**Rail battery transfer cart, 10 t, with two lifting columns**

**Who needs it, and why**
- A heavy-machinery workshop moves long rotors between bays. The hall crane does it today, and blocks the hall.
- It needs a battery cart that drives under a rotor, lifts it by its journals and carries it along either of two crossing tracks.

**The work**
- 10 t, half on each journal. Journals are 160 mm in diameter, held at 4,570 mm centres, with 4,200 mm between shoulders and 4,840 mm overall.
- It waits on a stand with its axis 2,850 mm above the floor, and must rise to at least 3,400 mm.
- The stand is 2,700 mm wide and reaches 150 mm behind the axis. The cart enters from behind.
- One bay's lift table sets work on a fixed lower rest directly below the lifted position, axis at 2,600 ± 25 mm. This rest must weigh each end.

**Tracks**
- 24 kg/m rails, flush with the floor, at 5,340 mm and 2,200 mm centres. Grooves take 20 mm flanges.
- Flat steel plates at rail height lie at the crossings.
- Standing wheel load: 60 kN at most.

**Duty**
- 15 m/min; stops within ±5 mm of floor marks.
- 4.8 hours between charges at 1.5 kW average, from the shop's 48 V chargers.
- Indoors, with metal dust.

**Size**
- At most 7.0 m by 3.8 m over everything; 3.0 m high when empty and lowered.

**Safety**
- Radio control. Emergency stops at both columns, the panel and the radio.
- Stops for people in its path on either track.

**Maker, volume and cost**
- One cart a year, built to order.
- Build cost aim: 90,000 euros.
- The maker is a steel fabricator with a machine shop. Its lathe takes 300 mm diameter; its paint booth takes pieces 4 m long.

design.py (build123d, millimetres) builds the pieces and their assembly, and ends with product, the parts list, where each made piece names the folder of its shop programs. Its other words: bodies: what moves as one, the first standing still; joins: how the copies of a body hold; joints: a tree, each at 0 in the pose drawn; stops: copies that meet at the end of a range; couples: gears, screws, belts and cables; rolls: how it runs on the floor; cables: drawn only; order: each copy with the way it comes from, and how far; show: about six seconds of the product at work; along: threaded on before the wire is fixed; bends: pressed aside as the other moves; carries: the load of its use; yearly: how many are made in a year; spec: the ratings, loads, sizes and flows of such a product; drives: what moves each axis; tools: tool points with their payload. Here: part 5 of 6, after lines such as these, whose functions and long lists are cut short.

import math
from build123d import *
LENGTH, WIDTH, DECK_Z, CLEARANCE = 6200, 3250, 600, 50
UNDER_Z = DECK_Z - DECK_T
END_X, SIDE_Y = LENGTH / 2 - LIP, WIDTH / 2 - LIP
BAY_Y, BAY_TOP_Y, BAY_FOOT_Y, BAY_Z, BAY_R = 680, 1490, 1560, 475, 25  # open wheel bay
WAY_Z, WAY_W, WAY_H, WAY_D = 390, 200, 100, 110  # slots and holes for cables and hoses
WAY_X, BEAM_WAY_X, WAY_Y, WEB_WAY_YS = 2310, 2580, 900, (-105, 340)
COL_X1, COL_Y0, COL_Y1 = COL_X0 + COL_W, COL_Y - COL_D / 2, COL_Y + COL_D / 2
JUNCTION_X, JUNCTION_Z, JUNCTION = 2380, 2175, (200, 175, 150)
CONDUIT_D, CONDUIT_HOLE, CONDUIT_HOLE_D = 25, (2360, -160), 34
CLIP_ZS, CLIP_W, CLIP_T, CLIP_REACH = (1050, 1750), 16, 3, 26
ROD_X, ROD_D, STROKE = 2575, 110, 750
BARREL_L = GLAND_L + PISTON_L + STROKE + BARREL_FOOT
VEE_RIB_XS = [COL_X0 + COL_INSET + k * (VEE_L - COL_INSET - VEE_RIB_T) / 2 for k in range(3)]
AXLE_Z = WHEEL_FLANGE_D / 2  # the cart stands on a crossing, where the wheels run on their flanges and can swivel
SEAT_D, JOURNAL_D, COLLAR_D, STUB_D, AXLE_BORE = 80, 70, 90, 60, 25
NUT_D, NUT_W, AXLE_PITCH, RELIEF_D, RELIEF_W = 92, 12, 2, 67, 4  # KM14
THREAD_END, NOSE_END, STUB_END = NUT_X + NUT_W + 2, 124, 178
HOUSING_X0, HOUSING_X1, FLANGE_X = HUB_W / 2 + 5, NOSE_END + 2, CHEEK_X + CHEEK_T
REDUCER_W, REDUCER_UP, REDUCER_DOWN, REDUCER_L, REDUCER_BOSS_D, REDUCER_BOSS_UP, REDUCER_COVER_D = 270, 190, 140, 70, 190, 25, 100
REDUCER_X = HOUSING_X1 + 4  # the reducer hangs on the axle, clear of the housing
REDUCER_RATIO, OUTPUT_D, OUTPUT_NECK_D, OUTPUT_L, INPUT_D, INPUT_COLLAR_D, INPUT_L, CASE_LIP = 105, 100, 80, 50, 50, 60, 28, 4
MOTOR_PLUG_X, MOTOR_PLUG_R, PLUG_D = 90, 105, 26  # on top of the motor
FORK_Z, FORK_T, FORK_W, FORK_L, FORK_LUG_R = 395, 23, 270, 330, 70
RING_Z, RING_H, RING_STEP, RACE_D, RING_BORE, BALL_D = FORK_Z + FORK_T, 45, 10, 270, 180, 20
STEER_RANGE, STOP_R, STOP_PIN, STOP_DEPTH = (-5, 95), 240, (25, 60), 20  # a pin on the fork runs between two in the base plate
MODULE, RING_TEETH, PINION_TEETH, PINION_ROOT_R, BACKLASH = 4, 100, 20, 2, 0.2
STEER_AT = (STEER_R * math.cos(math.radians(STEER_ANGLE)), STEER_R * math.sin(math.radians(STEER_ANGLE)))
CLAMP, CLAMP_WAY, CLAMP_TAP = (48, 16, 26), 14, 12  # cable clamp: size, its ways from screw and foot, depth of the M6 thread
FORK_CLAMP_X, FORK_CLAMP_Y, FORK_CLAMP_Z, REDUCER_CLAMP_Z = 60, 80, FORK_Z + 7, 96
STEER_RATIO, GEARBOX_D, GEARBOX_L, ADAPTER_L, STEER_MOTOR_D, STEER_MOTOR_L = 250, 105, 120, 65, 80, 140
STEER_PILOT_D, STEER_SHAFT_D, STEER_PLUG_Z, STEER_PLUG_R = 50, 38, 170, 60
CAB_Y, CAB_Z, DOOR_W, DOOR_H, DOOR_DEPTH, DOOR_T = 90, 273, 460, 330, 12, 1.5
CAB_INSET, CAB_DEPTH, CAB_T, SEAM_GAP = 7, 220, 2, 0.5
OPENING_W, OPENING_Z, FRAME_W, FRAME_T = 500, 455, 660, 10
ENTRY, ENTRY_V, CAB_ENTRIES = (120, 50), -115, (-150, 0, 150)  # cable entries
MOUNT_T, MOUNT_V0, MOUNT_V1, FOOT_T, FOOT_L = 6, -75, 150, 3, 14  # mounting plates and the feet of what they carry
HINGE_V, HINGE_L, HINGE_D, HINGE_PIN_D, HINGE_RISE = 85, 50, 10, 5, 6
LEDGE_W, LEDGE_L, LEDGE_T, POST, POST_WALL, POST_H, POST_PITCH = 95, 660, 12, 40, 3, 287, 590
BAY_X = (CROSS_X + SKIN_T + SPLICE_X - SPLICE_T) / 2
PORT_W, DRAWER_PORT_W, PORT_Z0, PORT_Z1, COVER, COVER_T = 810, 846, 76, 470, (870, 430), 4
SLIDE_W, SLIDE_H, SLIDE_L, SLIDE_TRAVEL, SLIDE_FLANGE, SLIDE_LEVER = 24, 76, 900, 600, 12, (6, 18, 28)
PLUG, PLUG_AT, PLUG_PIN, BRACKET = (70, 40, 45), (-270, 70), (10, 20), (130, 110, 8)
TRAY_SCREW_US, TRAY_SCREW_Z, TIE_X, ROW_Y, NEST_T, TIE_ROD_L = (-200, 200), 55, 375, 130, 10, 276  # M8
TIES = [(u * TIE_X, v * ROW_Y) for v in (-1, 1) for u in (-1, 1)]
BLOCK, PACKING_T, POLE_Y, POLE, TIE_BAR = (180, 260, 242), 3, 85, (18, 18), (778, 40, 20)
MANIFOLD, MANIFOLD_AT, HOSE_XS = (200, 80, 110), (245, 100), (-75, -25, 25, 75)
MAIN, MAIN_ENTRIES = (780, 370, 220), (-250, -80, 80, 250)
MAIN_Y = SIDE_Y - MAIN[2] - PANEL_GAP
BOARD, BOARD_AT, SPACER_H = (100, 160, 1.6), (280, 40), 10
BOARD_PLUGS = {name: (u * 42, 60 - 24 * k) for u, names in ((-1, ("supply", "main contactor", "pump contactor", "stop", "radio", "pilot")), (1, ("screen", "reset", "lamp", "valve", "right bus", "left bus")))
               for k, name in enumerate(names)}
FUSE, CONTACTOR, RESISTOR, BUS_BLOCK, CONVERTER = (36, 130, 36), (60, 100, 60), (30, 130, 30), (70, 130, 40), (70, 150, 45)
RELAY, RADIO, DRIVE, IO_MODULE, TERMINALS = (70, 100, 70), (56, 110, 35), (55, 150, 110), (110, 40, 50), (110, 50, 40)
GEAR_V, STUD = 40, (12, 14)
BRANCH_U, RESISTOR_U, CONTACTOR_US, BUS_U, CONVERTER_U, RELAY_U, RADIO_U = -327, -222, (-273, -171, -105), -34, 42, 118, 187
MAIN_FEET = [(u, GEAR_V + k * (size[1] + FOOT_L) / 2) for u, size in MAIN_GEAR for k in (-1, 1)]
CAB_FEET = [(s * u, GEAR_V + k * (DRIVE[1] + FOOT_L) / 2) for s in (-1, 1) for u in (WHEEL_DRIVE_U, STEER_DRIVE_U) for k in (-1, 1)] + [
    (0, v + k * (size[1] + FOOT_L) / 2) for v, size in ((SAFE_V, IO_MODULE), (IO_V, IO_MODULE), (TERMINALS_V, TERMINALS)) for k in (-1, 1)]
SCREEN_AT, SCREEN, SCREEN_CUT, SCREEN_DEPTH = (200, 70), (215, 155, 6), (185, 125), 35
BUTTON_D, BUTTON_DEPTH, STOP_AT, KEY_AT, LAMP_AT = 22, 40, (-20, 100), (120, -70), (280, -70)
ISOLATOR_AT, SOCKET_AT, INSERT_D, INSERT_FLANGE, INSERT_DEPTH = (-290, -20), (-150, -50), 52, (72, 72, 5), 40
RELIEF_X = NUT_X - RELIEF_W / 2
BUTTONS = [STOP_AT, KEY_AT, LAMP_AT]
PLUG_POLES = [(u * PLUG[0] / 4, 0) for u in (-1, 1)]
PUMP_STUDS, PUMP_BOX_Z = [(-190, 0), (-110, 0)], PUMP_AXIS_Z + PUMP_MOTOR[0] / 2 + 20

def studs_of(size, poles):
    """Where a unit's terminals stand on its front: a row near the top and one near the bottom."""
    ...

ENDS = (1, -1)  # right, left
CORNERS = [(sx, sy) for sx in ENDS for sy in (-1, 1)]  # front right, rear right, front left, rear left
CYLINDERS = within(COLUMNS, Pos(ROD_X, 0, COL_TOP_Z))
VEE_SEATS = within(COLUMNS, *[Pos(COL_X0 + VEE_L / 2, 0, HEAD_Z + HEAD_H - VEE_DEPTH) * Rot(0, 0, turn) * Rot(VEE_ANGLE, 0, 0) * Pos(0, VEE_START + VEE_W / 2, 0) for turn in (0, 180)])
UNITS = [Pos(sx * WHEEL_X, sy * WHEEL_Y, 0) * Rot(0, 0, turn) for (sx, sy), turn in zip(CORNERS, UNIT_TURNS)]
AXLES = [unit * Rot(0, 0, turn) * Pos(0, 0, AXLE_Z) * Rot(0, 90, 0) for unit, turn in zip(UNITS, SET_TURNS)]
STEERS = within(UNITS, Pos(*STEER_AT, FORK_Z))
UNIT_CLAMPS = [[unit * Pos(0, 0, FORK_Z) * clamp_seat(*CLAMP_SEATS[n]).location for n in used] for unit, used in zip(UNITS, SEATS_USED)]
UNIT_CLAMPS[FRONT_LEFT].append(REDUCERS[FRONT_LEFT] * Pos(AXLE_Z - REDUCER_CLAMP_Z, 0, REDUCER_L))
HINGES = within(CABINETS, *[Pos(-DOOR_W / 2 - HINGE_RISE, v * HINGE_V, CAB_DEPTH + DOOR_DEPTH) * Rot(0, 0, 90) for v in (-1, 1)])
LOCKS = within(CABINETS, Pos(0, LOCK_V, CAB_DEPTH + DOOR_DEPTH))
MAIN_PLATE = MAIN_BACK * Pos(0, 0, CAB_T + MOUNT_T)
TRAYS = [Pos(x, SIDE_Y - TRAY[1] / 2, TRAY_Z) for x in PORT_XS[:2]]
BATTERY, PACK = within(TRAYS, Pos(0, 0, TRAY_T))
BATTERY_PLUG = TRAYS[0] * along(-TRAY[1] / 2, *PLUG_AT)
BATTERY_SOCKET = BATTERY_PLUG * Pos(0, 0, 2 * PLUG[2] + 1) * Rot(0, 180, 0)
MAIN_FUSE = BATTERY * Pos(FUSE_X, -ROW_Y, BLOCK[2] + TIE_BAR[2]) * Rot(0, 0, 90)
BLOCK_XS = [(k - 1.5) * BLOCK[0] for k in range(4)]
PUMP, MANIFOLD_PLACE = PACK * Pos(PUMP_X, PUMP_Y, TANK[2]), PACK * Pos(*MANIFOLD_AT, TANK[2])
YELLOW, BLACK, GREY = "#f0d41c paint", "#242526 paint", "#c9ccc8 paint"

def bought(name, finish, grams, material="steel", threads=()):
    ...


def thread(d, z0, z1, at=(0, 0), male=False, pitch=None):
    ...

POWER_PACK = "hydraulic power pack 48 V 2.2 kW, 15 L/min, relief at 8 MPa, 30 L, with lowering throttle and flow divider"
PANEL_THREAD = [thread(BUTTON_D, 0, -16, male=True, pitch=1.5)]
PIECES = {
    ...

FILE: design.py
    "Branch fuses": bought("two-way fuse holder 80 V, with fuses of 63 A and 10 A", "black plastic", 150, "PA6"),
    "Contactor": bought("DC contactor 48 V 200 A with mirror contact, coil 24 V 8 W", "black plastic", 650, "PA6"),
    "Precharge resistor": bought("housed wirewound resistor 4.7 ohm 100 W", "aluminium", 200, "aluminium"),
    "Bus block": bought("two-pole distribution block 48 V 250 A, with fuses of 100 A, 100 A and 80 A", "grey plastic", 500, "PA6"),
    "Converter": bought("DC/DC converter 48 V to 24 V 240 W, fused", "aluminium", 700, "aluminium"),
    "Safety relay": bought("configurable two-channel safety relay 24 V 4 W, 20 inputs, 6 outputs of 2 A, monitored reset", "#e8c400 plastic", 300, "PA6"),
    "Radio receiver": bought("radio remote control receiver 24 V 2 W with stop and reset contacts", "#e07018 plastic", 350, "PA6"),
    "Board spacer": bought("hexagon spacer M3 x 10, male and female", "brass", 2, "brass", [thread(3, 0, -5, male=True), thread(3, SPACER_H, SPACER_H - 7)]),
    "Touch screen": bought("touch screen 7 inch, 24 V 8 W, RS-485", "black plastic", 700, "PC-ABS"),
    "Stop button": bought("emergency stop button 22 mm, two contacts, 24 V 6 A", "red plastic", 60, "PA6", PANEL_THREAD),
    "Key switch": bought("key switch 22 mm, 48 V 10 A", "chrome", 70, "zinc", PANEL_THREAD),
    "Reset button": bought("push button 22 mm, two contacts, 24 V 6 A", "green plastic", 40, "PA6", PANEL_THREAD),
    "Warning lamp": bought("flashing warning lamp with buzzer, 22 mm, 24 V 1 W", "red plastic", 30, "PC", PANEL_THREAD),
    "Isolator": bought("battery isolator switch 48 V 250 A", "red plastic", 300, "PA6"),
    "Charging socket": bought("charging socket 48 V 50 A with cap and pilot contact", "grey plastic", 200, "PA6"),
    "Battery block": bought("sealed lead-acid traction battery 6 V 200 Ah", "#3a3d42 plastic", 30000, "ABS"),
    "Battery packing": bought("self-adhesive PVC packing strip 10 x 3", "grey plastic", 100, "PVC"),
    "Tube plug": bought("ribbed plug for tube 40 x 20 x 2", "black plastic", 4, "PE"),
    "Oil tank": bought(POWER_PACK, BLACK, 52000),
    "Pump motor": bought(POWER_PACK, BLACK, 17000),
    "Gear pump": bought(POWER_PACK, "aluminium", 4500, "aluminium"),
    "Valve block": bought(POWER_PACK, "zinc steel", 13000),
}
PIECES["Axle"]["threads"] = [thread(JOURNAL_D, s * THREAD_END, s * (RELIEF_X + RELIEF_W), male=True, pitch=AXLE_PITCH) for s in (-1, 1)]
PIECES["Drawer frame"]["threads"] = [thread(8, NEST_T, 0, at) for at in TIES]


def of(piece, k, each=1):
    """The copies of a piece in the k-th end frame, column, cabinet or wheel unit."""
    return [f"{piece}-{k * each + i + 1}" for i in range(each)]


def one(piece, k):
    return f"{piece}-{k + 1}"


def ones(k, *pieces):
    return [one(piece, k) for piece in pieces]


def some(piece, first, count):
    return [f"{piece}-{n}" for n in range(first, first + count)]


def joined(how, these, others):
    """Each of these copies with each of the others."""
    these, others = ([copies] if isinstance(copies, str) else copies for copies in (these, others))
    return [[a, b, how] for a in these for b in others]


def put(copies, way=None, travel=60):
    copies = [copies] if isinstance(copies, str) else copies
    return {"put": copies, **({"from": list(way), "travel": travel} if way else {})}


def each(copies, way, travel=60):
    return [put(copy, way, travel) for copy in copies]


def point(place, *local):
    return [round(v, 3) for v in (place * Pos(*local)).position]


def heading(place, *local):
    return [round(b - a, 4) for a, b in zip(place.position, (place * Pos(*local)).position)]


UP, DOWN, FORE, AFT = (0, 0, 1), (0, 0, -1), (0, -1, 0), (0, 1, 0)
PAYLOAD_KG, LIFT_N = 10000, 61000
PAYLOAD_N = 9.81 * PAYLOAD_KG
END_NAMES = ("right", "left")
UNIT_NAMES = ("front right", "rear right", "front left", "rear left")
BODIES, JOINS, JOINTS, COUPLES, DRIVES, STOPS, ORDER = {"frame": ["Centre deck-1"]}, [], [], [], [], [], []

# Centre deck: MAG fillet welds, built upside down on its deck plate
webs, flanges, ties, beams, floors = of("Girder web", 0, 4), of("Girder flange", 0, 2), of("Girder tie", 0, 2), of("Cross beam", 0, 2), of("Bay floor", 0, 2)
splices, ribs = of("Splice plate", 0, 2), ["Deck rib-1", "Deck rib-3"]
JOINS += (joined("weld", "Centre deck-1", [*webs, *ties, *beams, *splices, *ribs, "Front box-1", "Rear skin-1", "Main wall-1"]) + joined("weld", splices, [*webs, *flanges, "Rear skin-1"])
          + joined("weld", flanges[0], webs[:2]) + joined("weld", flanges[1], webs[2:]) + joined("weld", ties, webs[1:3]) + joined("weld", [*beams, *ribs], [webs[3], "Rear skin-1"])
          + joined("weld", "Main wall-1", beams) + joined("weld", "Front box-1", webs[0]) + joined("weld", "Socket bracket-1", floors[0])
          + [join for k in range(2) for join in joined("weld", floors[k], [beams[k], splices[k], webs[3], "Rear skin-1"])])
ORDER += [put("Centre deck-1"), *each([webs[1], *ties, webs[2], *splices, webs[0], webs[3], *flanges, *beams, *ribs, "Main wall-1", "Rear skin-1", *floors, "Front box-1"], DOWN, 600),
          {"put": ["Socket bracket-1"], "path": [[0, 0, 20], [0, 700, 0]]}]

for k, (sx, end) in enumerate(zip(ENDS, END_NAMES)):
    out, inward = (sx, 0, 0), (-sx, 0, 0)
    # End frame with its column and brace: MAG fillet welds, butt welds at the cabinet frame, slot welds from the open side between each wheel pad and its ribs
    deck, web, wall, frame, front, side, diaphragm, apron, riser, tread, brace = ones(k, "End deck", "Beam web", "Cabinet wall", "Cabinet frame", "Block front", "Block side", "Block diaphragm", "Apron", "Step riser", "Step tread", "Brace")
    bulkheads, diaphragms, pads, pad_ribs = of("Bulkhead", k, 2), of("Beam diaphragm", k, 2), of("Wheel pad", k, 2), of("Pad rib", k, 4)
    webs, flanges, skirts = of("End girder web", k, 4), of("End girder flange", k, 2), [f"Front skirt {end}-1", f"Rear skirt {end}-1"]
    splice, rib, nuts, jack_pads = one("End splice plate", k), of("Deck rib", k, 2)[1], of("Splice nut", k, 10), of("Jack pad", k, 2)
    faces, sides, cap, strip = ones(k, "Column front", "Column back"), of("Column side", k, 2), *ones(k, "Column cap", "Skirt strip")
    JOINS += (joined("weld", deck, [web, wall, strip, front, side, diaphragm, apron, splice, rib, brace, *bulkheads, *diaphragms, *pad_ribs, *webs, *skirts, *faces, *sides])
              + joined("weld", web, [front, diaphragm, *bulkheads, *diaphragms, *pads, *webs, *flanges, *skirts]) + joined("weld", wall, [*bulkheads, *diaphragms])
              + joined("weld", splice, [*webs, *flanges, skirts[1]]) + joined("weld", flanges[0], webs[:2]) + joined("weld", flanges[1], webs[2:])
              + joined("weld", side, [front, diaphragm, apron, webs[0], tread]) + joined("weld", apron, [webs[0], riser, tread]) + joined("weld", riser, [tread, front])
              + joined("weld", rib, [webs[3], skirts[1]]) + joined("weld", [frame, strip], skirts) + joined("weld", frame, strip) + joined("weld", faces, sides) + joined("weld", cap, faces + sides) + joined("weld", brace, faces[1]))
    for i in range(2):
        JOINS += joined("weld", [pads[i], *pad_ribs[2 * i:2 * i + 2]], bulkheads[i]) + joined("weld", skirts[i], [pads[i], bulkheads[i]]) + joined("weld", pads[i], pad_ribs[2 * i:2 * i + 2])
        JOINS += joined("weld", jack_pads[i], [wall, bulkheads[i], skirts[i]])
    ledge = [put("Sensor ledge-1", out), put(of("Ledge post", 0, 2), out), put(of("Post cap", 0, 2), out)] if sx > 0 else [put("Sensor bar-1", DOWN)]
    ORDER += [{"group": f"{end} column", "steps": [put(faces[0]), put(sides, AFT, 300), put(faces[1], AFT), put(cap, UP)]},
              {"group": f"{end} end frame", "steps": [
                  put(deck), *each([web, *diaphragms, wall, *bulkheads, *pad_ribs, *pads, webs[1], webs[2], splice, webs[0], webs[3], *flanges, diaphragm, side, front, apron, rib, *skirts, *jack_pads, strip, frame, riser], DOWN, 600),
                  put(tread, FORE, 400), *ledge, put(f"@{end} column", UP), put(brace, (0, 1, 1), 150)]},
              put(of("Splice dowel", k, 2), out), put(f"@{end} end frame", out, 100), put(of("Splice bolt", k, 10), out, 90),
              {"put": nuts[:4] + nuts[8:], "path": [[-60 * sx, 0, 0], [0, 0, -600]]},
              {"put": [nuts[4], nuts[6]], "path": [[-150 * sx, 0, 0], [0, 1000, 0]]}, {"put": [nuts[5], nuts[7]], "path": [[-150 * sx, 0, 0], [0, 0, -150], [0, 1000, 0]]}]
    JOINS += joined("press", of("Splice dowel", k, 2), one("Splice plate", k)) + [[*pair, "press"] for pair in zip(of("Loop grommet", k, 2), bulkheads)]
JOINS += joined("weld", of("Ledge post", 0, 2), ["Sensor ledge-1", "Cabinet frame-1"]) + joined("weld", "Sensor ledge-1", "Cabinet frame-1") + joined("weld", "Sensor bar-1", "Cabinet wall-2")
JOINS += [[*ones(k, "Ledge post", "Post cap"), "weld"] for k in range(2)]

for k, (sx, sy) in enumerate(CORNERS):
    ORDER += [put(one("Towing eye", k), (0, sy, 0)), *each(ones(k, "Eye washer", "Eye nut"), (0, -sy, 0), 40), put(one("Scanner mount", k), (sx, sy, 0)), put(one("Scanner", k), (sx, sy, 0)), put(one("Loop grommet", k), (0, sy, 0), 30),
              put(of("Scanner screw", k, 2), (-sx, -sy, 0))]

# Wheel units. 750 W at 1500 rpm is 4.8 N m; through 105:1 at 85% it gives 425 N m and 14.3 rpm, which the drive holds to 15 m/min.
# 400 W at 3000 rpm is 1.27 N m; through 250:1 at 85% and the 5:1 ring gear at 95% it gives 1280 N m and 14 degrees a second.
# The pinion walks round the fixed ring gear. The gearmotor's absolute encoder ends the steering short of the stop pins, which guard the cables.
for k, name in enumerate(UNIT_NAMES):
    out, inward, nipple_side = heading(AXLES[k], 0, 0, 1), heading(AXLES[k], 0, 0, -1), heading(UNITS[k], 0, -1, 0)
    fork, wheel, rotor, pinion, steer_rotor = (f"{name} {body}" for body in ("fork", "wheel", "rotor", "pinion", "steer rotor"))
    motor = ones(k, "Drive motor", "Drive rotor", "Brake disc", "Brake plate", "Brake coil", "Brake lever", "Wheel encoder", "Motor cowl")
    reducer = ones(k, "Reducer case", "Reducer output", "Reducer input")
    gearmotor = ones(k, "Steer gearbox", "Steer adapter", "Steer motor", "Steer rotor", "Steer shaft")
    seals, end_seals, inners, outers, shims, nuts = (of(piece, k, 2) for piece in ("Shaft seal", "End seal", "Bearing inner", "Bearing outer", "Bearing shim", "Locknut"))
    housings, covers, nipples, cheeks = (of(piece, k, 2) for piece in ("Bearing housing", "Bearing cover", "Grease nipple", "Fork cheek"))
    pins, bushes, washers, pin_screws = (of(piece, k, 2) for piece in ("Torque pin", "Torque bush", "Torque washer", "Reducer screw"))
    axle, top, quill, buffers, ring_dowels = *ones(k, "Axle", "Fork top", "Quill shaft"), of("Quill buffer", k, 2), of("Ring dowel", k, 2)
    clamping = [step for n, place in enumerate(UNIT_CLAMPS[k], sum(map(len, UNIT_CLAMPS[:k]))) for step in each(ones(n, "Cable clamp", "Clamp screw"), heading(place, 0, 0, 1))]
    fork_stop, *base_stops = of("Stop pin", k, 3)
    BODIES[fork] = [top, one("Ring inner", k), fork_stop, *cheeks, *seals, *end_seals, *outers, *shims, *housings, *covers, *nipples, *pins, *bushes, *washers, *pin_screws,
                    reducer[0], motor[0], *motor[3:], *gearmotor[:3], *of("Inner ring screw", k, 8), *ring_dowels, *of("Housing screw", k, 4), *of("Bearing screw", k, 8),
                    *of("Motor washer", k, 4), *of("Motor screw", k, 4), *of("Steer screw", k, 4), *of("Guard screw", k, 2), one("Pinion guard", k), *(step["put"][0] for step in clamping)]
    BODIES[wheel] = [*ones(k, "Wheel", "Axle", "Wheel key", "Reducer key", "Axle spacer", "Reducer output"), *inners, *nuts]
    BODIES[rotor] = [*ones(k, "Drive rotor", "Brake disc", "Reducer input"), quill, *buffers]
    BODIES[pinion] = ones(k, "Steer shaft", "Steer pinion", "Pinion washer", "Pinion screw")
    BODIES[steer_rotor] = ones(k, "Steer rotor")
    JOINS += (joined("weld", top, cheeks) + joined("press", axle, [*ones(k, "Wheel", "Wheel key", "Reducer key"), *inners]) + [[a, b, "press"] for a, b in zip(seals + end_seals, housings + covers)]
              + joined("press", reducer[0], bushes) + joined("glue", quill, buffers)
              + joined("press", top, fork_stop) + joined("press", one("Ring inner", k), ring_dowels) + joined("press", one("Base plate", k), [*base_stops, *of("Base dowel", k, 2)]))
    hub, pivot = point(AXLES[k], 0, 0, 0), point(STEERS[k], 0, 0, 0)
    JOINTS += [{"name": f"{name} steer", "type": "hinge", "on": "frame", "moves": fork, "at": point(UNITS[k], 0, 0, RING_Z), "axis": UP, "range": STEER_RANGE},
               {"name": wheel, "type": "hinge", "on": fork, "moves": wheel, "at": hub, "axis": [1, 0, 0]},
               {"name": rotor, "type": "hinge", "on": fork, "moves": rotor, "at": hub, "axis": [1, 0, 0]},
               {"name": pinion, "type": "hinge", "on": fork, "moves": pinion, "at": pivot, "axis": UP},
               {"name": steer_rotor, "type": "hinge", "on": fork, "moves": steer_rotor, "at": pivot, "axis": UP}]
    STOPS += [{"joint": f"{name} steer", "at": angle, "between": [fork_stop, stop]} for angle, stop in zip(STEER_RANGE, base_stops)]
    COUPLES += [{"follows": rotor, "drive": wheel, "ratio": REDUCER_RATIO, "between": [reducer[2], reducer[1]], "unit": True},
                {"follows": pinion, "drive": f"{name} steer", "ratio": RING_TEETH / PINION_TEETH, "between": ones(k, "Steer pinion", "Ring gear"), "planet": True},
                {"follows": steer_rotor, "drive": pinion, "ratio": STEER_RATIO, "between": gearmotor[3:], "unit": True}]
    DRIVES += [{"joint": wheel, "by": motor[:2], "rated": 425, "peak": 850, "speed": 82, "brake": True},
               {"joint": f"{name} steer", "by": gearmotor[2:4], "rated": 1280, "peak": 1900, "speed": 14, "brake": True}]
    axle_ends = []
    for i, (way, back, rings) in enumerate(((out, inward, []), (inward, out, shims))):
        axle_ends += [{"group": f"{name} housing {i + 1}", "steps": [put(housings[i]), put(seals[i], back, 30)]}, put(f"@{name} housing {i + 1}", way, 140),
                      *each(rings[:1], way, 130), put([inners[i], outers[i]], way, 120), put(nuts[i], way, 90), *each(rings[1:], way, 90),
                      {"group": f"{name} cover {i + 1}", "steps": [put(covers[i]), put(end_seals[i], way, 30)]}, put(f"@{name} cover {i + 1}", way, 90), put(of("Bearing screw", 2 * k + i, 4), way, 40)]
    ORDER += [{"group": f"{name} wheel set", "steps": [put(axle), put(one("Wheel key", k), DOWN), put(one("Wheel", k), out, 200), put(one("Axle spacer", k), out, 90), *axle_ends,
                                                       put(one("Reducer key", k), DOWN, 30), put(nipples, nipple_side, 20)]},
              {"group": f"{name} ring", "steps": [put(one("Base plate", k)), put(ones(k, "Ring gear", "Ring inner"), DOWN), put(of("Outer ring screw", k, 8), DOWN, 80), put([*base_stops, *ring_dowels], DOWN),
                                                  put(of("Base dowel", k, 2), UP)]},
              {"group": f"{name} reducer", "steps": [put(reducer), put(bushes, inward, 90)]},
              {"group": f"{name} quill", "steps": [put(quill), put(buffers[0], out), put(buffers[1], inward)]},
              {"group": f"{name} unit", "steps": [
                  put(top), put(cheeks, DOWN), put(fork_stop, UP), put(f"@{name} wheel set", DOWN, 320), put(of("Housing screw", k, 4), inward, 80),
                  put(pins, inward), put(f"@{name} reducer", inward, 80), put(washers, inward), put(pin_screws, inward, 150),
                  put(f"@{name} quill", out, 360), put(motor, out), put(of("Motor washer", k, 4), out, 260), put(of("Motor screw", k, 4), out, 260),
                  put(gearmotor, DOWN, 400), put(of("Steer screw", k, 4), UP),
                  *each(ones(k, "Steer pinion", "Pinion washer", "Pinion screw", "Pinion guard"), UP), put(of("Guard screw", k, 2), UP),
                  *clamping, put(f"@{name} ring", UP, 80), put(of("Inner ring screw", k, 8), UP, 100), put(one("Pad shim", k), UP)]},
              put(f"@{name} unit", DOWN, 520), put(of("Base bolt", k, 4), DOWN)]

# Lifts. Half the payload, the saddle and the wear bands' friction ask 56 kN, or 4.6 MPa on a piston; hoses, flow divider and valves lose up to 1.8 MPa more with cold oil.
# So at 10 mm/s the pump gives 6.4 MPa for the rated load, 6.8 MPa and 2.1 kW for 61 kN, and 7.5 MPa for the proof load of 125%. Its relief valve opens at 8 MPa, which leaves 76 kN.
# The lift's "brake" is its load-holding valve
# Each cylinder's pressure sensor weighs what its saddle carries, and lifting stops at 110% of the rated load.
# The head block's V is a fixed rest, where the load cell weighs a journal; while the cell reads a load or a stop's contact is closed, the saddle over it is not lowered, and lowering also stops when the stroke sensor shows a stall.
# A journal near the V's lip tips the head block onto two of its tilt stops, which take the moment beyond about 2 kN m past the cell into the column. Their contacts then void the cell's reading.
for k, (sx, end) in enumerate(zip(ENDS, END_NAMES)):
    cylinder = ones(k, "Cylinder barrel", "Cylinder gland", "Piston rod", "Gland cap", "Holding valve", "Stroke sensor", "Pressure sensor")
    base, head_end, top, trough, boss, boss_plate = ones(k, "Head base", "Head end", "Saddle top", "Saddle trough", "Saddle boss", "Boss plate")
    vee_ribs = of("Vee rib", k, len(VEE_RIB_XS))
    head_sides, contacts = ones(k, "Head side", "Head back"), of("Stop contact", k, 4)
    seats, liners, sides, ends, ribs = (of(piece, k, 2) for piece in ("Vee seat", "Vee liner", "Saddle side", "Saddle end", "Trough rib"))
    BODIES[f"{end} saddle"] = [cylinder[2], top, trough, boss, boss_plate, *sides, *ends, *ribs, one("Saddle set screw", k)]
    JOINS += (joined("weld", base, [head_end, *head_sides, *vee_ribs]) + joined("weld", head_sides, [head_end, *vee_ribs]) + joined("weld", seats, vee_ribs)
              + joined("weld", top, [boss, trough, *sides, *ends, *ribs]) + joined("weld", sides, ends + ribs) + joined("weld", trough, [*ribs, ends[0]]) + joined("weld", boss_plate, [boss, *sides, *ends])
              + joined("press", one("Deck grommet", k), one("End deck", k)) + joined("glue", base, contacts)
              + [[*ones(n, "Tilt stop", "Stop bridge"), "glue"] for n in range(4 * k, 4 * k + 4)])
    JOINTS += [{"name": f"{end} lift", "type": "slide", "on": "frame", "moves": f"{end} saddle", "at": point(CYLINDERS[k], 0, 0, 0), "axis": UP, "range": [-STROKE, 0]}]
    STOPS += [{"joint": f"{end} lift", "at": 0, "between": [cylinder[2], cylinder[1]]}, {"joint": f"{end} lift", "at": -STROKE, "between": [cylinder[2], cylinder[0]]}]
    DRIVES += [{"joint": f"{end} lift", "by": [cylinder[0], cylinder[2]], "rated": LIFT_N, "peak": 76000, "speed": 10, "brake": True}]
    lining = [step for i in range(2) for way in [heading(VEE_SEATS[2 * k + i], 0, 0, 1)] for step in (put(liners[i], UP, 120), put(of("Liner screw", 2 * k + i, 2), way, 40))]
    ORDER += [put(cylinder, UP, BARREL_L + 180), put(of("Cylinder screw", k, 8), UP, 70), put(one("Load cell", k), UP), put(of("Cell screw", k, 8), UP, 100),
              *[step for n in range(4 * k, 4 * k + 4) for step in ({"group": f"tilt stop {n + 1}", "steps": [put(one("Tilt stop", n)), put(one("Stop nut", n), DOWN), put(one("Stop bridge", n), UP)]}, put(f"@tilt stop {n + 1}", UP))],
              {"group": f"{end} head", "steps": [put(base), put(vee_ribs, UP), put(seats, UP, 100), put(head_end, UP), put(head_sides, UP, 200), put(contacts, DOWN)]},
              put(f"@{end} head", UP, 1100), put(of("Head screw", k, 4), UP, 250),
              *lining, put(one("Head plug", k), FORE), put(one("Tilt switch", k), AFT),
              {"group": f"{end} saddle weldment", "steps": [put(top), put(boss, DOWN), put(ribs, DOWN), put(trough, UP, 100), put(ends, DOWN, 130), put(sides, DOWN, 130), put(boss_plate, DOWN, 100)]},
              put(f"@{end} saddle weldment", UP, 200), put(one("Saddle set screw", k), FORE),
              put(one("Hatch cover", k), AFT), put(of("Hatch screw", k, 4), AFT, 30), put(one("Deck grommet", k), UP),
              *[put(ones(2 * k + i, "Station box", "Station button", "Station lamp"), AFT) for i in range(2)], put(of("Station screw", k, 4), AFT, 30), put(one("Reset button", k), AFT),
              put(of("Conduit clip", k, 2), AFT), put(of("Clip screw", k, 2), AFT, 30), put(one("Bay cover", k), AFT), put(of("Bay screw", k, 4), AFT, 30)]
ORDER += [put("Junction box-1", AFT), put(of("Hatch screw", 4, 2), AFT, 30), put("Aerial-1", UP, 30), put("Deck eye-1", UP), {"put": some("Proximity switch", 5, 2), "path": [[0, 0, 40], [-300, 0, 0]]}]

# End cabinets: the door is hinged at its side
# It opens until it meets the ledge's post on the right, and the frame on the left. It is drawn shut on its gasket; a quarter turn runs the cam up the keeper's ramp and keeps it so.
POST_CORNER = (POST_PITCH / 2 - POST / 2 + 2 * POST_WALL - DOOR_W / 2 - HINGE_RISE, FRAME_T + POST - 2 * POST_WALL)
DOOR_STOPS = [(math.atan2(*POST_CORNER) - math.asin(2 * POST_WALL / math.hypot(*POST_CORNER)), "Ledge post-1"), (math.atan2((OPENING_W - DOOR_W) / 2 - HINGE_RISE, FRAME_T), "Cabinet frame-2")]
for k, (sx, end) in enumerate(zip(ENDS, END_NAMES)):
    out, inward, door_open = (sx, 0, 0), (-sx, 0, 0), math.floor(900 + 10 * math.degrees(DOOR_STOPS[k][0])) / 10
    cabinet, door, gasket, keeper, case, spindle, cam, nut = ones(k, "End cabinet", "Cabinet door", "Door gasket", "Lock keeper", "Lock case", "Lock spindle", "Lock cam", "Panel nut")
    leaves, flaps, pins, grommets = of("Hinge leaf", k, 2), of("Hinge flap", k, 2), of("Hinge pin", k, 2), of("Entry grommet", k, 3)
    BODIES[f"{end} door"], BODIES[f"{end} lock"] = [door, gasket, case, nut, *flaps], [spindle, cam, *ones(k, "Cam washer", "Cam screw")]
    JOINS += joined("weld", cabinet, [keeper, *leaves]) + joined("weld", door, flaps) + joined("glue", door, gasket) + joined("press", grommets, one("Cabinet wall", k)) + [[*pair, "press"] for pair in zip(pins, leaves)]
    JOINTS += [{"name": f"{end} door", "type": "hinge", "on": "frame", "moves": f"{end} door", "at": point(HINGES[2 * k], 0, 0, 0), "axis": DOWN, "range": [0, door_open], "holds_by": "hand"},
               {"name": f"{end} lock", "type": "hinge", "on": f"{end} door", "moves": f"{end} lock", "at": point(LOCKS[k], 0, 0, 0), "axis": [sx, 0, 0], "range": [-90, 0], "holds_by": [case, spindle]}]
    STOPS += [{"joint": f"{end} door", "at": door_open, "between": [door, DOOR_STOPS[k][1]]}]
    ORDER += [{"group": f"{end} cabinet shell", "steps": [put(cabinet), put(keeper, out), put(leaves, (0, -sx, 0))]},
              put(f"@{end} cabinet shell", out, 260), put(one("Drive plate", k), out, 260), put(of("Cabinet screw", k, 4), out, 260), put(grommets, out, 260),
              put([*of("Wheel drive", k, 2), *of("Steer drive", k, 2), *ones(k, "Input module", "Safety terminals", "Fused terminals")], out, 260), put(of("Gear screw", k, len(CAB_FEET)), out, 260),
              {"group": f"{end} door set", "steps": [put(door), put(flaps, (0, -sx, 0)), put(gasket, inward), put([case, spindle], out), put(nut, inward), *each([cam, *ones(k, "Cam washer", "Cam screw")], inward, 30)]},
              put(f"@{end} door set", out, 100), {"put": pins, "path": [[0, 0, HINGE_L + 5], [100 * sx, 0, 0]]}]
ORDER += [put(of("Proximity switch", 0, 4), UP)]

# Main cabinet, then the power pack's drawer, and the battery's last. The bow handles on the panel also guard its buttons.
main_grommets = some("Entry grommet", 7, 4)
JOINS += joined("press", main_grommets, "Main wall-1") + joined("glue", "Battery packing-1", "Drawer frame-1") + joined("glue", "Panel gasket-1", "Operator panel-1")
JOINS += [join for k in range(2) for join in joined("weld", one("Drawer tray", k), [one("Drawer frame", k), *of("Drawer nut", k, 2)]) + joined("press", one("Tie bar", k), of("Tube plug", k, 2))]
JOINS += [join for k in range(8) for join in joined("press", one("Battery block", k), of("Pole cap", k, 2))]
ORDER += [put("Main cabinet-1", AFT, 260), put("Main plate-1", AFT, 260), put(of("Cabinet screw", 2, 4), AFT, 260), put(main_grommets, AFT, 260),
          put([*ones(0, "Branch fuses", "Precharge resistor", "Bus block", "Converter", "Safety relay", "Radio receiver"), *of("Contactor", 0, 3)], AFT, 260),
          put(some("Gear screw", 2 * len(CAB_FEET) + 1, len(MAIN_FEET)), AFT, 260),
          put(of("Board spacer", 0, 4), AFT, 260), put("Control board-1", AFT, 260), put(of("Board screw", 0, 4), AFT, 260),
          {"group": "panel", "steps": [put("Operator panel-1"), put(ones(0, "Touch screen", "Stop button", "Key switch", "Warning lamp", "Isolator", "Charging socket"), AFT),
                                       put(some("Panel nut", 3, len(BUTTONS)), FORE), put(of("Panel screw", 0, 8), AFT, 30), put(of("Handle", 2, 2), AFT), put(of("Handle screw", 2, 4), FORE, 30), put("Panel gasket-1", FORE)]},
          put("@panel", AFT, 80), put(of("Cover screw", 0, 4), AFT, 30), put("Battery socket-1", AFT, 700), put(of("Plug screw", 1, 2), AFT, 700)]

# The drawers run on telescopic slides, which lock when shut and when right out. The battery's weighs 300 kg and rolls with 50 N; drawing it parts its connector.
# A tray is lifted off by its four sling holes.
LOADS = {"power pack": [put(ones(0, "Oil tank", "Pump motor", "Gear pump", "Valve block"), UP, 450), put(of("Pack screw", 0, 4), UP, 160)],
         "battery": [put("Battery plug-1", FORE), put(of("Plug screw", 0, 2), FORE), put("Battery packing-1", UP, 160), *each(of("Battery block", 0, 8), UP, 450), put(of("Tie rod", 0, 4), UP, 270),
                     put(of("Tie bar", 0, 2), UP), put(of("Tie nut", 0, 4), UP), *[put(of("Tube plug", 0, 4)[i::2], (sx, 0, 0), 20) for i, sx in enumerate(ENDS)],
                     put("Main fuse-1", UP), put(of("Fuse screw", 0, 2), UP), put(of("Pole cap", 0, 16), UP)]}
for k, name in ((1, "power pack"), (0, "battery")):
    drawer, channels, runners = f"{name} drawer", of("Slide channel", k, 2), of("Slide runner", k, 2)
    steps = [put(one("Drawer tray", k)), put(one("Drawer frame", k), UP, 160), put(of("Drawer nut", k, 2), FORE, 30),
             *[step for i, sx in enumerate(ENDS) for step in (put([channels[i], runners[i]], (sx, 0, 0)), put(of("Tray screw", 2 * k + i, 3), (-sx, 0, 0), 30))],
             put(one("Drawer front", k), AFT), put(of("Drawer screw", k, 2), AFT, 30), put(of("Handle", k, 2), AFT), put(of("Handle screw", k, 4), FORE, 30), *LOADS[name]]
    BODIES[drawer] = [copy for step in steps for copy in step["put"] if copy not in channels]
    JOINTS += [{"name": drawer, "type": "slide", "on": "frame", "moves": drawer, "at": point(TRAYS[k], 0, 0, 0), "axis": AFT, "range": [0, SLIDE_TRAVEL], "holds_by": [channels[0], runners[0]]}]
    STOPS += [{"joint": drawer, "at": at, "between": [runners[0], channels[0]]} for at in (0, SLIDE_TRAVEL)]
    ORDER += [{"group": f"{name} set", "steps": steps}, put(f"@{name} set", AFT, SLIDE_L + 60), put(of("Slide screw", k, 8), DOWN, 30)]


# ======== Cables and hoses
def run(body, d, corners):
    """Points along a cable that is laid through these corners, with a bend of four diameters at each, or as wide as the legs allow."""
    corners = [Vector(*corner) for corner in corners]
    legs = [b - a for a, b in zip(corners, corners[1:])]
    way = [(corners[0], legs[0].normalized())]
    for i, (corner, a, b) in enumerate(zip(corners[1:], legs, legs[1:])):
        cut = min(4 * d * math.tan(math.radians(a.get_angle(b)) / 2), a.length * (0.49 if i else 0.98), b.length * (0.49 if i < len(legs) - 2 else 0.98))
        way += [(corner - a.normalized() * cut, a.normalized()), (corner + b.normalized() * cut, b.normalized())]
    way.append((corners[-1], legs[-1].normalized()))
    return [[body, [round(v, 2) for v in at], [round(v, 4) for v in to]] for at, to in way]


def cable(d, finish, corners, *beyond, on="frame"):
    return {"d": d, "finish": finish, "through": run(on, d, corners) + [at for body, more in beyond for at in run(body, d, more)]}


def terminal(u, size, poles, n, v=GEAR_V):
    """The n-th terminal of a unit on a mounting plate: the top row from the left, then the bottom row."""
    du, dv = studs_of(size, poles)[n]
    return (u + du, v + dv, size[2] + STUD[1])


def bridge(a, b, layer):
    """From one terminal to another, across in a layer parallel to the mounting plate."""
    return [a, (*a[:2], layer), (*b[:2], layer), b]


def looped(a, b, layer, d):
    """To the operator's panel by way of the cabinet's floor, so that the panel can be laid down in front with its leads on."""
    low, u = 15 - MAIN[1] / 2 + layer % 20, b[0] if abs(b[0] - a[0]) > 8 * d else a[0] + 8 * d
    return [a, (*a[:2], layer), (a[0], low, layer), (u, low, layer), *([(u, low + 7 * d, layer)] if u != b[0] else []), (*b[:2], layer), b]


def in_main(corners):
    return [point(MAIN_PLATE, *corner) for corner in corners]


def out_of_main(start, u, layer, behind, dv=0):
    """From a terminal through a cable entry, to so far behind the mounting plate."""
    return in_main(bridge(start, (u, ENTRY_V + dv, -behind), layer))


def on_panel(at, du=0, dv=0, depth=BUTTON_DEPTH):
    return (at[0] + du, at[1] + dv, SIDE_Y + COVER_T - depth - MAIN_Y - CAB_T - MOUNT_T)


def on_board(at):
    return (BOARD_AT[0] + at[0], BOARD_AT[1] + at[1], SPACER_H + BOARD[2] + 12)


RED, DARK, SIGNAL, SAFE, SERVO = "red rubber", "black rubber", "grey rubber", "#d8b400 rubber", "#1c1c1c rubber"
CHARGE_IN, KEY_IN, CHARGE_OUT, KEY_OUT = (terminal(BRANCH_U, FUSE, 2, n) for n in range(4))
# A contactor's terminals: in, coil and mirror contact above, and their other ends below
FIRST, SECOND, PUMP_SWITCH = ([terminal(u, CONTACTOR, 3, n) for n in range(6)] for u in CONTACTOR_US)
PRECHARGE = [terminal(RESISTOR_U, RESISTOR, 1, n) for n in range(2)]
BUS = [terminal(BUS_U, BUS_BLOCK, 3, n) for n in range(6)]
DC = [terminal(CONVERTER_U, CONVERTER, 3, n) for n in range(6)]
SAFETY = [terminal(RELAY_U, RELAY, 5, n) for n in range(10)]
RADIO_STOP, _, RADIO_DATA, RADIO_AERIAL = (terminal(RADIO_U, RADIO, 2, n) for n in range(4))
pole = lambda row, k, outer: point(BATTERY, BLOCK_XS[k], row * (ROW_Y + (POLE_Y if outer else -POLE_Y)), BLOCK[2] + POLE[1])
over = lambda at, z: (at[0], at[1], z)
LINK_Z, LEAD_Z, PACK_LEAD_Z = 400, 440, 458
LOOP_Y0, LOOP_Y1, LOOP_TURN_Y = 1200, 1480, 1570  # the power pack's leads and hoses roll in a loop from its drawer up to the deck

# Rails:
#   48 V, 160 A: eight 6 V 200 Ah blocks in series, main fuse beside the plus pole, battery connector, isolator, two main contactors in series, bus block; 35 mm2 cores.
#   48 V, 100 A to each end: fuse in the bus block, 16 mm2 two-core cable, fused terminals, two wheel drives (40 A peak each) and two steer drives (30 A peak each).
#   48 V, 65 A at the relief pressure: 80 A fuse in the bus block, pump contactor, pump motor; 16 mm2 cores.
#   48 V, 50 A from the charger, which stands apart: socket, 63 A branch fuse, battery connector, main fuse; 10 mm2 cores.
#   24 V, 10 A: isolator, 10 A branch fuse, key switch, converter; it feeds the control board, safety relay, screen, radio, and both ends through the bus cables.
# Each wheel and steer motor has one hybrid cable from its drive, with the phases, the brake's coil and the encoder's pairs.
# Proximity and tilt switches, stop contacts, load cells, stroke and pressure sensors go to the input module of their end; the four contacts of a head share its last digital input. Modules and drives share the board's CAN bus.
# One output of each module feeds the lamps and sounders of its column's two stations, 4 W, by a cable of their own, whenever the cart travels, steers or lifts.
# Four more pick the field of that end's scanners, on two opposed pairs: forward, back, toward that end, or none at rest, so that the cart can back away from what stopped it.
# The board switches the lift valve's two solenoids, the panel's lamp, and the return of the second main contactor's and the pump contactor's coils; it reads the charging socket's pilot, and the relay's call for a reset.
# Each column's two stop buttons in series, the panel's, the radio's stop and the four scanners' safety outputs go to the safety relay on two channels each, by a safety cable from each end: 16 inputs.
# The relay takes the torque off all eight drives and drops all three contactors; brakes and holding valves close.
# It closes again only on a reset, from the radio or from the button on either column, and only if both main contactors' mirror contacts say that they opened: 3 inputs. A reset starts no motion.
# The first main contactor then charges the drives through 4.7 ohm, with 10 A at most, and the second shorts the resistor a second later.
# The proximity switches read magnets that lie flush in the floor, 40 below them on a crossing and 20 on the track, within their assured 57. The cart stops midway between the points where a pair switches.
# Fixed runs are tied to the frame or the gearmotor, with edge strip where they pass a plate; ties and strip are not drawn
fuse_ends = [point(MAIN_FUSE, *stud, FUSE[2] + STUD[1]) for stud in studs_of(FUSE, 1)]
plug_poles, socket_poles = ([point(half, u, PLUG[1] / 2 + STUD[1], PLUG[2] / 2) for u, _ in poles] for half, poles in ((BATTERY_PLUG, PLUG_POLES), (BATTERY_SOCKET, PLUG_POLES[::-1])))
links = [(DARK, pole(row, k, k == 1), pole(row, k + 1, k == 1), LINK_Z) for row in (-1, 1) for k in range(3)] + [(DARK, pole(-1, 3, True), pole(1, 3, True), LINK_Z + 20)]
links += [(RED, pole(-1, 0, True), fuse_ends[0], LEAD_Z), (RED, fuse_ends[1], plug_poles[1], LEAD_Z)]
CABLES = [cable(12, finish, bridge(a, b, z), on="battery drawer") for finish, a, b, z in links]
minus, lane = pole(1, 0, True), BAY_X - TIE_X + 30
CABLES += [cable(12, DARK, [minus, over(minus, LEAD_Z), (lane, minus[1], LEAD_Z), (lane, plug_poles[0][1], LEAD_Z), over(plug_poles[0], LINK_Z - 100), plug_poles[0]], on="battery drawer")]
for start, finish, end, u, z in ((socket_poles[1], RED, CHARGE_IN, -285, LEAD_Z + 20), (socket_poles[0], DARK, BUS[3], -215, LEAD_Z)):
    inside = out_of_main(end, u, 110, 200)
    CABLES += [cable(12, finish, [start, over(start, z), (-u, start[1], z), (-u, start[1], inside[-1][2]), *inside[-2::-1]])]
CABLES += [cable(d, finish, in_main(bridge(a, b, layer))) for d, finish, a, b, layer in (
    (12, RED, FIRST[3], SECOND[0], 125), (12, RED, SECOND[3], BUS[0], 125), (5, RED, SECOND[0], PRECHARGE[0], 95), (5, RED, PRECHARGE[1], SECOND[3], 95),
    (9, RED, BUS[1], PUMP_SWITCH[0], 110), (5, RED, FIRST[0], KEY_IN, 95), (5, DARK, BUS[2], DC[0], 85),
    (6, SIGNAL, DC[2], on_board(BOARD_PLUGS["supply"]), 112), (5, SIGNAL, DC[5], SAFETY[5], 105), (5, SAFE, RADIO_STOP, SAFETY[4], 105),
    (4, SAFE, SAFETY[0], FIRST[1], 150), (4, DARK, FIRST[4], DC[4], 138), (4, SAFE, SAFETY[1], SECOND[1], 141), (4, SAFE, SECOND[1], PUMP_SWITCH[1], 92),
    (4, SAFE, SAFETY[2], FIRST[2], 156), (4, SAFE, FIRST[5], SECOND[2], 100), (4, SAFE, SECOND[5], SAFETY[6], 132),
    (4, SIGNAL, SECOND[4], on_board(BOARD_PLUGS["main contactor"]), 165), (4, SIGNAL, PUMP_SWITCH[4], on_board(BOARD_PLUGS["pump contactor"]), 143),
    (4, SIGNAL, SAFETY[9], on_board(BOARD_PLUGS["stop"]), 104), (4, SIGNAL, SAFETY[6], on_board(BOARD_PLUGS["reset"]), 124), (5, SIGNAL, RADIO_DATA, on_board(BOARD_PLUGS["radio"]), 75))]
CABLES += [cable(d, finish, in_main(looped(a, b, layer, d))) for d, finish, a, b, layer in (
    (12, RED, CHARGE_IN, on_panel(ISOLATOR_AT, -12, 0), 126), (12, RED, FIRST[0], on_panel(ISOLATOR_AT, 12, 0), 140), (6, RED, CHARGE_OUT, on_panel(SOCKET_AT, -10, 0), 152),
    (6, DARK, BUS[3], on_panel(SOCKET_AT, 10, 0), 146), (4, SIGNAL, on_board(BOARD_PLUGS["pilot"]), on_panel(SOCKET_AT, 0, -14), 158), (5, RED, KEY_OUT, on_panel(KEY_AT, -4), 161),
    (5, RED, DC[3], on_panel(KEY_AT, 4), 150), (5, SAFE, SAFETY[3], on_panel(STOP_AT), 142), (6, SIGNAL, on_board(BOARD_PLUGS["screen"]), on_panel(SCREEN_AT, -20, 30, SCREEN_DEPTH), 146),
    (4, SIGNAL, on_board(BOARD_PLUGS["lamp"]), on_panel(LAMP_AT), 110))]
motor_studs = [point(PUMP, *stud, PUMP_BOX_Z + STUD[1]) for stud in PUMP_STUDS]
for i, (d, finish, start, u, layer, end) in enumerate(((9, RED, PUMP_SWITCH[3], -60, 112, motor_studs[0]), (9, DARK, BUS[5], 45, 95, motor_studs[1]),
                                                       (7, SIGNAL, on_board(BOARD_PLUGS["valve"]), 215, 70, point(MANIFOLD_PLACE, 0, 0, MANIFOLD[2] + 50)))):
    inside, y, z, lane, x = out_of_main(start, u, layer, 200), 970 + 25 * i, UNDER_Z - 20 - 15 * i, motor_studs[0][0] - 90, motor_studs[0][0] + 80 * i
    fixed = [*inside[:-1], (-u, y, inside[-1][2]), (-u, y, BAY_Z - 10), (lane, y, BAY_Z - 10), (lane, y + 100, z), (lane, LOOP_TURN_Y, z), (x, LOOP_TURN_Y, z), (x, LOOP_Y1, z)]
    moving = [(x, LOOP_Y0, PACK_LEAD_Z), *([(x, end[1], PACK_LEAD_Z)] if i == 2 else []), over(end, PACK_LEAD_Z), end]
    CABLES += [cable(d, finish, fixed, ("power pack drawer", moving))]

# The aerial's coaxial lead runs through the girders and up the right column's conduit, and leaves it under the junction box
(x, y), inside, z, junction_foot = CONDUIT_HOLE, out_of_main(RADIO_AERIAL, 232, 85, 200), WAY_Z + 35, JUNCTION_Z - JUNCTION[1] / 2
CONDUIT_Y = COL_Y1 + CONDUIT_D / 2
CONDUIT_WAY = [(x, y, UNDER_Z - 10), (x, y, DECK_Z + 80), (x, CONDUIT_Y, DECK_Z + 300)]
CABLES += [cable(6, DARK, [*inside[:-1], (-232, 865, inside[-1][2]), (-232, 865, z), (WAY_X - 10, 865, z), (WAY_X - 10, -60, z), (x, y, DECK_Z - 100), *CONDUIT_WAY[1:],
                           (x, CONDUIT_Y, CLIP_ZS[1] + 50), (x, COL_Y1 + 110, junction_foot - 130), (x, COL_Y1 + 90, junction_foot)])]

# On a fork, each cable goes through a clamp before it comes to its plug, and crosses the wheel's plane only up at the fork's top
LOW, HIGH, EDGE_X, EDGE_Y = FORK_CLAMP_Z - CLAMP_WAY, FORK_CLAMP_Z + CLAMP_WAY, FORK_W / 2 + CLAMP_WAY, FORK_L / 2 + CLAMP_WAY  # the clamps' ways
CASE_X, CASE_Z = -REDUCER_X - REDUCER_L - CLAMP_WAY, REDUCER_CLAMP_Z + CLAMP_WAY
motor_plug = lambda side, z: [(side * (HOUSING_X1 + MOTOR_PLUG_X), 0, height) for height in (z, AXLE_Z + MOTOR_PLUG_R)]
BY_FORK = [(165, 245, 325), (150, EDGE_Y, LOW), (-10, EDGE_Y, LOW), (STEER_AT[0], 325, 330), (STEER_AT[0], 325, STEER_PLUG_Z), (STEER_AT[0], STEER_AT[1] + STEER_PLUG_R, STEER_PLUG_Z)]
BY_REDUCER = [(CASE_X - 30, -80, CASE_Z + 12), (CASE_X, -40, CASE_Z), (CASE_X, 110, CASE_Z), (-245, STEER_AT[1], STEER_PLUG_Z), (STEER_AT[0] - STEER_PLUG_R, STEER_AT[1], STEER_PLUG_Z)]
ROUND_GEARMOTOR = [(205, 260, 345), (150, EDGE_Y, HIGH), (20, EDGE_Y, HIGH), (-90, 300, LOW), (-225, 230, LOW), (-EDGE_X, 125, LOW), (-EDGE_X, 45, LOW), *motor_plug(-1, LOW)]
WHEEL_WAYS = [[(205, 260, 345), (EDGE_X, 190, HIGH), (EDGE_X, 45, HIGH), *motor_plug(1, HIGH)], ROUND_GEARMOTOR,
              [(-205, -260, 345), (-150, -EDGE_Y, LOW), (110, -EDGE_Y, LOW), *motor_plug(1, LOW)], ROUND_GEARMOTOR]

ENTRY_Z = CAB_Z + ENTRY_V
